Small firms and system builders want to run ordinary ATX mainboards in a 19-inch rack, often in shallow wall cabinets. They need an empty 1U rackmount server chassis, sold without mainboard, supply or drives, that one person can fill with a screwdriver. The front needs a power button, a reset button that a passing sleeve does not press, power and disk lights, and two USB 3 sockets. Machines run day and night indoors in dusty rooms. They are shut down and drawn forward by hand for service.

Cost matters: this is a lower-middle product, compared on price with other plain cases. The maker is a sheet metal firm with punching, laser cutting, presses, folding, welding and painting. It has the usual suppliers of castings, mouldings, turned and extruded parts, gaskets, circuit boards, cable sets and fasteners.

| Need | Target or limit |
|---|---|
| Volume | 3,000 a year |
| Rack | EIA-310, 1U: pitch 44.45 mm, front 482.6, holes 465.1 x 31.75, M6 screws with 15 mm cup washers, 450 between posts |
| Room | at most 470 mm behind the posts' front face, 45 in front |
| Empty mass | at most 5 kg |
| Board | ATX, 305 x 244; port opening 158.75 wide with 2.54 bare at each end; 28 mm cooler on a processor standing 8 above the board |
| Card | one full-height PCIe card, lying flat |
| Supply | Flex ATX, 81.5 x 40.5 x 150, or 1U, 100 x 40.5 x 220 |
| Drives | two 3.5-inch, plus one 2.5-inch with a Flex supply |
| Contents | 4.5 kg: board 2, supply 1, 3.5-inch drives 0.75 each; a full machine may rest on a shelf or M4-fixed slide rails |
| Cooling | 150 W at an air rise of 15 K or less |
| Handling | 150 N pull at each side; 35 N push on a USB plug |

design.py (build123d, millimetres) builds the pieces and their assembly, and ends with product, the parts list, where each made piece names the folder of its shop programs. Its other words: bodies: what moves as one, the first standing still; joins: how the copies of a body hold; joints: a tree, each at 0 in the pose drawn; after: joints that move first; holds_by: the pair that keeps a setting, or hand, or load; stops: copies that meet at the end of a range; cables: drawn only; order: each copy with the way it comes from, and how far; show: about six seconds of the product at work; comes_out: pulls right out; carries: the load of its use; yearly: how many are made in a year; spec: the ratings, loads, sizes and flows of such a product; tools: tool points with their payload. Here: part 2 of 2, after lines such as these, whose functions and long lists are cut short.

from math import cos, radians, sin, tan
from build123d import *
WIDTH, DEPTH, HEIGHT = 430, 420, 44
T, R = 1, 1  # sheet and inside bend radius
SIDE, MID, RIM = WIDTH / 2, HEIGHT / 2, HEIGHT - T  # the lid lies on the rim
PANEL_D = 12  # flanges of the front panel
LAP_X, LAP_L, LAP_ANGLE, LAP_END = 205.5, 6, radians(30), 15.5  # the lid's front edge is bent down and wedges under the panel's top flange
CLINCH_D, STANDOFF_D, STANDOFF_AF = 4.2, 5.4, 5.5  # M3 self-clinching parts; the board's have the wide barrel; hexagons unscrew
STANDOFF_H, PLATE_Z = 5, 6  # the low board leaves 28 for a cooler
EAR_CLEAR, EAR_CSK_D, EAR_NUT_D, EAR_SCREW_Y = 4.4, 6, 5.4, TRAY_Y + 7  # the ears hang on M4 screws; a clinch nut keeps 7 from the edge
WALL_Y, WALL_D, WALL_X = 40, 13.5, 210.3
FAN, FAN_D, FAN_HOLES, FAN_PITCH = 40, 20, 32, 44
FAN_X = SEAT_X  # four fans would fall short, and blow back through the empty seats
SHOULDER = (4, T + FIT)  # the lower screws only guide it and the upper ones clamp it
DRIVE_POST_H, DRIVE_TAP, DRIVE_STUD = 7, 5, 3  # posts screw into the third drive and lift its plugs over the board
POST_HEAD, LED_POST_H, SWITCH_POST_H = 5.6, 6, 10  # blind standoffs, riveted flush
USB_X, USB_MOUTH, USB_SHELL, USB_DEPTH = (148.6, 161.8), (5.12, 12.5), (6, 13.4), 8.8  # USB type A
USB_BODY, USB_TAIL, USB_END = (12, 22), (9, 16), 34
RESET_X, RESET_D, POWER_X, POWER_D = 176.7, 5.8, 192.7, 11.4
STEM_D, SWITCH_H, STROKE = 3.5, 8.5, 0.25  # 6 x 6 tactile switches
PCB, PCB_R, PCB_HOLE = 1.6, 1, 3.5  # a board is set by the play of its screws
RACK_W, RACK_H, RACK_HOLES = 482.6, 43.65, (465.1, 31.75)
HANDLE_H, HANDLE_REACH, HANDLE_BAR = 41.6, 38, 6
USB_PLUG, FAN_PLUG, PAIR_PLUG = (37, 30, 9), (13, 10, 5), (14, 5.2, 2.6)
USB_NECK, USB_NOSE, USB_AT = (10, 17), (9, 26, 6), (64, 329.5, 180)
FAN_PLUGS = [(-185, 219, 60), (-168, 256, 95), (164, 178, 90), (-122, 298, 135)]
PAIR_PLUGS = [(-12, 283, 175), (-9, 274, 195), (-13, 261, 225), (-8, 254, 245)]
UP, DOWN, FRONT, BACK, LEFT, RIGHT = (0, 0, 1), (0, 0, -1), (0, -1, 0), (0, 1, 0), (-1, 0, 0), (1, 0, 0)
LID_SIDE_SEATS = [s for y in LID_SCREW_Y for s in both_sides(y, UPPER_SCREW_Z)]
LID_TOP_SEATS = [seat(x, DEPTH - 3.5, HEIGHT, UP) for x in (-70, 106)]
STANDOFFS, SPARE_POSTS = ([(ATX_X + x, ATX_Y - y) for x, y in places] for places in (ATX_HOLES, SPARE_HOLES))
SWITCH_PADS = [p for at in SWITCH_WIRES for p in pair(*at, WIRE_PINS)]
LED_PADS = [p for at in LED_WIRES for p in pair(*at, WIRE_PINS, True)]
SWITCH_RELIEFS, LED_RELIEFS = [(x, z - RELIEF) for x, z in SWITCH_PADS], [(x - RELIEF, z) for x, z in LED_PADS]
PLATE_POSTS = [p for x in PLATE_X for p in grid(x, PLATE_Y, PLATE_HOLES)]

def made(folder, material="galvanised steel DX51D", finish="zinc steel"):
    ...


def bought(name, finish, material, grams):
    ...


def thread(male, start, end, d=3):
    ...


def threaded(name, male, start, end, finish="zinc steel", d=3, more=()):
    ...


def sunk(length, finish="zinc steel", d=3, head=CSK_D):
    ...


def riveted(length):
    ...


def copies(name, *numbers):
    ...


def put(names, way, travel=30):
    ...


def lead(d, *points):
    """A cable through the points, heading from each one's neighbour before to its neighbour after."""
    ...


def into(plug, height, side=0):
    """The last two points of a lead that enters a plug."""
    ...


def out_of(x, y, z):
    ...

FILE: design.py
def relieved(pad, hole, y):
    """A wire that leaves its pad on the front of a board at y, and turns back through its hole."""
    (x0, z0), (x1, z1) = pad, hole
    return [(x0, y, z0), (x0, y - 1.4, z0), ((x0 + x1) / 2, y - 2.8, (z0 + z1) / 2), (x1, y - 1.4, z1), *out_of(x1, y + PCB, z1)]


def grommet(x, rise=0):
    """A lead passes straight through the slot in the foam."""
    return [(x, WALL_Y + y, MID + rise) for y in (-2, 3, 8)]

def fan_leads():
    ways = [[(-186, 19, 17), (-196, 27, 20), *grommet(-199, -1.5), (-204, 100, 12), (-202, 170, 11)],
            [(-140, 17, 14), (-172, 17, 20), (-188, 23, 23), (-194, 31, 22), *grommet(-195, -1.5), (-200, 100, 14), (-198, 180, 12), (-172, 225, 10)],
            [(-96, 17, 17), (-140, 17, 19), (-172, 17, 24), (-188, 23, 27), (-194, 31, 26), *grommet(-195, 1.5), (-200, 100, 18), (-198, 180, 16), (-169, 225, 12)],
            [(-52, 17, 17), (-96, 17, 21), (-140, 17, 24), (-172, 17, 28), (-190, 19, 30), (-199, 28, 27), *grommet(-199, 1.5), (-204, 100, 16), (-205, 170, 14)],
            [(48, 17, 14), (98, 17, 14), (128, 25, 18), (135, 32, 21), *grommet(136), (146, 62, 19), (182, 90, 12), (168, 140, 10)],
            [(94, 21, 18), (124, 28, 22), (132, 33, 22), *grommet(133), (142, 62, 22), (192, 100, 16), (182, 180, 18), (140, 204, 18),
             (0, 214, 11), (-44, 236, 10), (-50, 270, 10), (-92, 276, 9)]]
    exits = [[(x + s * FAN / 2, WALL_Y - 8, 19), (x + s * (FAN / 2 + 2), WALL_Y - 14, 18), (x + s * (FAN / 2 + 2), WALL_Y - FAN_D, 16)] for x, s in zip(FAN_X, (-1, -1, -1, -1, 1, 1))]
    entries = [(0, -1.5), (1, 1.5), (1, -1.5), (0, 1.5), (2, 0), (3, 0)]  # plug, side: the two inner fans share the plugs of the two on the left
    return [lead(2.4, *start, *way, *into(FAN_PLUGS[n], FAN_PLUG[2], side)) for start, way, (n, side) in zip(exits, ways, entries)]


def usb_leads():
    return [lead(4.2, (x, USB_END, MID), *grommet(x), (x + 8, 62, 21), (196 + 5 * n, 100, 22), (186 + 5 * n, 170, 23), (152 + 3 * n, 212 + 4 * n, 23),
                 (108 + 4 * n, 232 + 4 * n, 20), (106 + 5 * n, 280, 14), (104 + 5 * n, 318 + 4 * n, 10), *into(USB_AT, USB_PLUG[2], 2.3 - 4.6 * n))
            for n, x in enumerate(USB_X)]

def front_leads():
    loops = [relieved(pad, hole, SWITCH_POST_H) for pad, hole in zip(SWITCH_PADS, SWITCH_RELIEFS)]
    loops += [relieved(pad, hole, LED_POST_H) for pad, hole in zip(LED_PADS, LED_RELIEFS)]
    ways = [[(180, 30, 20), *grommet(176), (204, 90, 10), (207, 160, 14), (207, 215, 15), (202, 232, 15), (186, 237, 15), (118, 222, 12), (92, 270, 10), (40, 278, 8)],
            [(172, 30, 20), *grommet(170), (176, 90, 10), (168, 160, 10), (140, 192, 9), (104, 200, 10), (92, 290, 12), (56, 310, 10)],
            [(138, 29, 25), *grommet(143), (160, 70, 28), (164, 160, 28), (108, 206, 26), (98, 262, 18), (64, 304, 14), (16, 288, 9)],
            [(135, 29, 22), *grommet(140), (156, 70, 25), (158, 160, 25), (104, 196, 23), (94, 256, 15), (60, 296, 10), (12, 278, 7)]]
    return [lead(1.2, *loop, *[(x + s, y + s / 2, z + s) for x, y, z in way], *into(plug, PAIR_PLUG[2], s * 2))
            for both, way, plug in zip(zip(loops[::2], loops[1::2]), ways, PAIR_PLUGS) for loop, s in zip(both, (-0.6, 0.6))]


FLOOR_POSTS = copies("Standoff", *range(1, len(STANDOFFS) + 1)) + copies("Plate standoff", *range(1, len(PLATE_POSTS) + 1))
PANEL_POSTS = copies("Switch standoff", 1, 2) + copies("LED standoff", 1, 2)
LEFT_NUTS, RIGHT_NUTS = (copies("Clinch nut", n, n + 2) + copies("Ear nut", n) for n in (1, 2))
BLACK = "#1b1b1d paint"
FAN_UNIT = "fan 40 x 20 PWM 12 V 2.4 W 10 CFM 80 Pa 8000 rpm"
LID_WAY, LID_LIFT = (0, cos(LAP_ANGLE), sin(LAP_ANGLE)), 300
UNSCREWED = {f"lid screw {n}": 8 * 360 for n in range(1, 7)}
SWITCH_UNIT = "tactile switch 6 x 6 x 8.5, 2.6 N, 12 V 50 mA"
PLUG_UNIT = "USB 3 header plug, 19-pin, overmoulded on its cable"
USB_UNIT = "USB 3.2 type A socket, overmoulded on its cable"

product = {
    "name": "1U rackmount ATX server chassis",
    "yearly": 3000,
    "pieces": {
        "Tray": made("tray"), "Lid": made("lid"), "Rear wall": made("rear_wall"), "Fan wall": made("fan_wall"),
        "Drive plate": made("drive_plate"), "Supply adapter": made("supply_adapter"), "Supply bracket": made("supply_bracket"),
        "Wide adapter": made("wide_adapter"), "Slot blank": made("slot_blank"),
        "Front panel": made("front_panel", "steel DC01", BLACK),
        "USB bar": made("usb_bar", "steel DC01", BLACK),
        "Ear": made("ear", "mild steel S235", BLACK),
        "Handle": made("handle", "zinc", BLACK),
        "Insulating film": made("insulating_film", "PC V0", "clear"),
        "Narrow grommet": made("narrow_grommet", "foam", "#3a3a3a foam"), "Wide grommet": made("wide_grommet", "foam", "#3a3a3a foam"),
        "Dust filter": bought("dust filter, nylon mesh in a frame of magnet strip, with pull tab, 310 x 35", "black plastic", "PA6", 7),
        "Power cap": made("power_cap", "ABS", "#b4b4b4 plastic"),
        "Reset cap": made("reset_cap", "ABS", "#b4b4b4 plastic"),
        "Switch board": made("switch_board", "FR4", "black plastic"),
        "LED board": made("led_board", "FR4", "black plastic"),
        "Switch": bought(SWITCH_UNIT, "black plastic", "PBT-GF30", 0.3),
        "Switch stem": bought(SWITCH_UNIT, "black plastic", "PBT-GF30", 0.1),
        "Power LED": bought("LED 3 mm blue 3 V 20 mA", "#2f55d4 plastic", "epoxy", 0.2),
        "Disk LED": bought("LED 3 mm red 2 V 20 mA", "#c0202a plastic", "epoxy", 0.2),
        "USB socket": bought(USB_UNIT, "black plastic", "PVC", 20),
        "USB shell": bought(USB_UNIT, "nickel", "brass", 1),
        "USB tongue": bought(USB_UNIT, "#1673e0 plastic", "PBT-GF30", 0.3),
        "Fan": bought(FAN_UNIT, "black plastic", "PBT-GF30", 20),
        "Fan rotor": bought(FAN_UNIT, "black plastic", "PBT-GF30", 10),
        "USB plug": bought(PLUG_UNIT, "black plastic", "PVC", 12),
        "USB plug insert": bought(PLUG_UNIT, "#1673e0 plastic", "PBT-GF30", 2),
        "Fan plug": bought("fan plug, 4-pin, 2.54 pitch", "black plastic", "PA6", 1),
        "Header plug": bought("header plug, 2-pin, 2.54 pitch", "black plastic", "PA6", 0.3),
        "Standoff": threaded(f"self-clinching standoff M3x{STANDOFF_H}, wide barrel {STANDOFF_D}, tapped through", False, STANDOFF_H, 0),
        "Spare standoff": threaded(f"hexagon standoff M3x{STANDOFF_H - T}, tapped through", False, 0, STANDOFF_H - T),
        "Drive standoff": threaded(f"hexagon standoff M3x{DRIVE_POST_H}, male and female", False, 0, DRIVE_TAP,
                                   more=[thread(True, DRIVE_POST_H, DRIVE_POST_H + DRIVE_STUD)]),
        "Plate standoff": {"bought": f"STANDOFF M3x{PLATE_Z}"},
        "Clinch nut": {"bought": "CLINCH M3"}, "Ear nut": {"bought": "CLINCH M4"},
        "Switch standoff": riveted(SWITCH_POST_H), "LED standoff": riveted(LED_POST_H),
        "Lid screw": sunk(4), "Shell screw": sunk(4), "Plate screw": sunk(4), "Spare screw": sunk(3),
        "Ear screw": sunk(6, "blackened steel", 4, EAR_CSK_D), "Handle screw": sunk(8, "blackened steel"),
        "Wall screw": threaded("wafer head screw M3x4, cross recess, locking patch", True, 0, -4),
        "Bar screw": {"bought": "ISO7045 M3x6"}, "Pan screw": {"bought": "ISO7045 M3x5"}, "Rear screw": {"bought": "ISO7045 M3x4"},
        "Fan screw": {"bought": "TAPPING 3.9x9.5"},
        "Guide screw": threaded("thread-forming fan screw 3.9x9.5 with a shoulder 4 x 1.2, cross recess", True, -SHOULDER[1], -9.5, d=3.9),
    },
    "bodies": {"frame": [], "power": ["Power cap-1", "Switch stem-1"], "reset": ["Reset cap-1", "Switch stem-2"],
               **{f"fan {n}": [f"Fan rotor-{n}"] for n in range(1, 7)},
               "lid": ["Lid-1"], **{name: [f"Lid screw-{n}"] for n, name in enumerate(UNSCREWED, 1)}},
    "joins": [
        *[[part, "Tray-1", "press"] for part in FLOOR_POSTS + LEFT_NUTS + RIGHT_NUTS],  # self-clinched: the sheet flows into a groove
        *[[post, "Front panel-1", "stake"] for post in PANEL_POSTS],
        *[[part, "Switch board-1", "solder"] for part in copies("Switch", 1, 2)],
        *[[part, "LED board-1", "solder"] for part in ("Power LED-1", "Disk LED-1")],
        ["Power cap-1", "Switch stem-1", "press"], ["Reset cap-1", "Switch stem-2", "press"],
        ["Dust filter-1", "Front panel-1", "magnet"], ["Wide adapter-1", "Tray-1", "rests"],
        ["Insulating film-1", "Tray-1", "glue"], *[[f"{size} grommet-1", "Fan wall-1", "glue"] for size in ("Narrow", "Wide")],  # self-adhesive
    ],
    "joints": [
        *[{"name": name, "type": "slide", "on": "frame", "moves": name, "at": [x, 0, MID], "axis": BACK, "range": [0, STROKE]}
          for name, x in (("power", POWER_X), ("reset", RESET_X))],  # the switch's dome returns stem and cap
        *[{"name": f"fan {n}", "type": "hinge", "on": "frame", "moves": f"fan {n}", "at": [x, WALL_Y, MID], "axis": BACK} for n, x in enumerate(FAN_X, 1)],
        {"name": "lid", "type": "slide", "on": "frame", "moves": "lid", "at": [0, DEPTH / 2, HEIGHT], "axis": LID_WAY, "range": [0, LID_LIFT],
         "comes_out": True, "holds_by": "hand", "after": UNSCREWED},  # six screws hold it; it is drawn off along its lap, and is then free in the hand
        *[{"name": name, "type": "screw", "on": "frame", "moves": name, "at": list(at.position), "axis": list(Plane(at).z_dir), "pitch": 0.5,
           "range": [0, turns], "comes_out": True} for (name, turns), at in zip(UNSCREWED.items(), LID_SIDE_SEATS + LID_TOP_SEATS)],
    ],
    "stops": [{"joint": name, "at": STROKE, "between": [f"Switch stem-{n}", f"Switch-{n}"]} for n, name in enumerate(("power", "reset"), 1)],
    "cables": fan_leads() + usb_leads() + front_leads(),  # PVC leads; a fan's four wires run as one
    "order": [
        {"put": ["Tray-1"]},
        put(FLOOR_POSTS, DOWN), put(LEFT_NUTS, RIGHT), put(RIGHT_NUTS, LEFT),
        {"put": ["Insulating film-1"], "path": [[0, 0, 6], [6, 0, 0], [0, 0, 45]]},
        put(copies("Spare standoff", *range(1, 6)) + copies("Drive standoff", 1, 2, 3, 4), UP, 50),
        put(copies("Spare screw", *range(1, 6)) + copies("Shell screw", *range(17, 21)), DOWN),
        put(["Rear wall-1"], BACK),
        put(["Supply bracket-1"], UP, 50),
        {"group": "wall", "steps": [{"put": ["Fan wall-1"]}, put(["Narrow grommet-1", "Wide grommet-1"], BACK)]},
        put(["@wall"], UP, 50),
        put(["Wall screw-1", "Shell screw-15"], LEFT), put(["Wall screw-2", "Shell screw-16"], RIGHT),
        {"group": "switches", "steps": [
            {"put": ["Switch board-1"]}, *[put([f"Switch-{n}", f"Switch stem-{n}"], FRONT) for n in (1, 2)], put(["Power cap-1", "Reset cap-1"], FRONT)]},
        {"group": "lamps", "steps": [{"put": ["LED board-1"]}, put(["Power LED-1", "Disk LED-1"], FRONT)]},
        {"group": "front", "steps": [
            {"put": ["Front panel-1"]}, put(PANEL_POSTS, BACK),  # riveted before the panel is coated
            *[put([f"USB socket-{n}", f"USB shell-{n}", f"USB tongue-{n}"], BACK) for n in (1, 2)],
            put(["@lamps"], BACK), put(copies("Pan screw", 1, 2), BACK), put(["@switches"], BACK, 45),
            # the sockets are first threaded crosswise through the bar's window
            put(["USB bar-1"], BACK), put(copies("Bar screw", 1, 2), BACK)]},
        put(["@front"], FRONT, 45),
        put(copies("Shell screw", *range(1, 15)), DOWN),
        *[step for n, way in ((1, LEFT), (2, RIGHT)) for step in (
            {"group": f"ear {n}", "steps": [{"put": [f"Ear-{n}"]}, put([f"Handle-{n}"], FRONT), put(copies("Handle screw", 2 * n - 1, 2 * n), BACK)]},
            put([f"@ear {n}"], way), put(copies("Ear screw", n, n + 2), way))],
        put(copies("Drive plate", 1, 2), UP, 50), put(copies("Plate screw", *range(1, 9)), UP, 50),
        put(["Supply adapter-1"], UP, 50), put(copies("Rear screw", 1, 2, 3, 4), BACK), put(["Wide adapter-1"], UP, 50),
        {"put": ["Slot blank-1"], "path": [[-7, 0, 0], [0, -20, 0], [0, 0, 40]]}, put(["Rear screw-5"], LEFT),
        *[step for n in range(1, 7) for step in (  # the upper screws are tightened once the fan is down
            {"group": f"fan unit {n}", "steps": [{"put": [f"Fan-{n}", f"Fan rotor-{n}"]},
                                                 put(copies("Fan screw", 2 * n - 1, 2 * n) + copies("Guide screw", 2 * n - 1, 2 * n), BACK)]},
            put([f"@fan unit {n}"], UP, 50))],
        {"put": ["Dust filter-1"], "path": [[0, 2, 0], [0, 0, 3.2], [0, PANEL_D - 2, 0], [0, 0, 45]]},  # its tab passes over the fans
        # the plugs come on their leads, and are fed through the grommets
        put(["USB plug-1", "USB plug insert-1"], UP, 50), put([*copies("Fan plug", 1, 2, 3, 4), *copies("Header plug", 1, 2, 3, 4)], UP, 50),
        put(["Lid-1"], LID_WAY, 40),
        put(copies("Lid screw", 1, 3), LEFT), put(copies("Lid screw", 2, 4), RIGHT), put(copies("Lid screw", 5, 6), UP),
    ],
    "show": [
        {"move": UNSCREWED, "seconds": 0.8}, {"move": {"lid": LID_LIFT}, "seconds": 1},
        {"move": {"power": STROKE}, "seconds": 0.3}, {"light": True, "seconds": 0.2}, {"move": {"power": 0}, "seconds": 0.3},
        {"move": {f"fan {n}": 2160 for n in range(1, 7)}, "seconds": 2, "steady": True},
        {"move": {"reset": STROKE}, "seconds": 0.2}, {"move": {"reset": 0}, "seconds": 0.2},
        {"move": {"lid": 0}, "seconds": 0.8}, {"move": dict.fromkeys(UNSCREWED, 0), "seconds": 0.6},
    ],
    "carries": [{"on": ["Tray-1"], "newtons": 30}, {"on": copies("Drive plate", 1, 2), "newtons": 15}],  # board and supply; two drives
    "spec": {
        "size": [RACK_W, DEPTH + HANDLE_REACH, HEIGHT], "grams": 4300, "volts": 12, "watts": 15,  # the fans; mains stays in the builder's supply
        "loads": [{"on": "Handle-1", "newtons": 150, "way": FRONT}],
        "mates": [["Ear-1", "rack 19 1U"], ["Fan-1", "fan 40"], ["Fan wall-1", "fan 40 seat"], ["Slot blank-1", "PCIe bracket"]],
        "swap": {"pull": FRONT, "grip": "Handle-1", "tools": True},
        "air": {"in": FRONT, "watts": 150, "rise": 15},  # heat of the builder's board and drives
    },
}
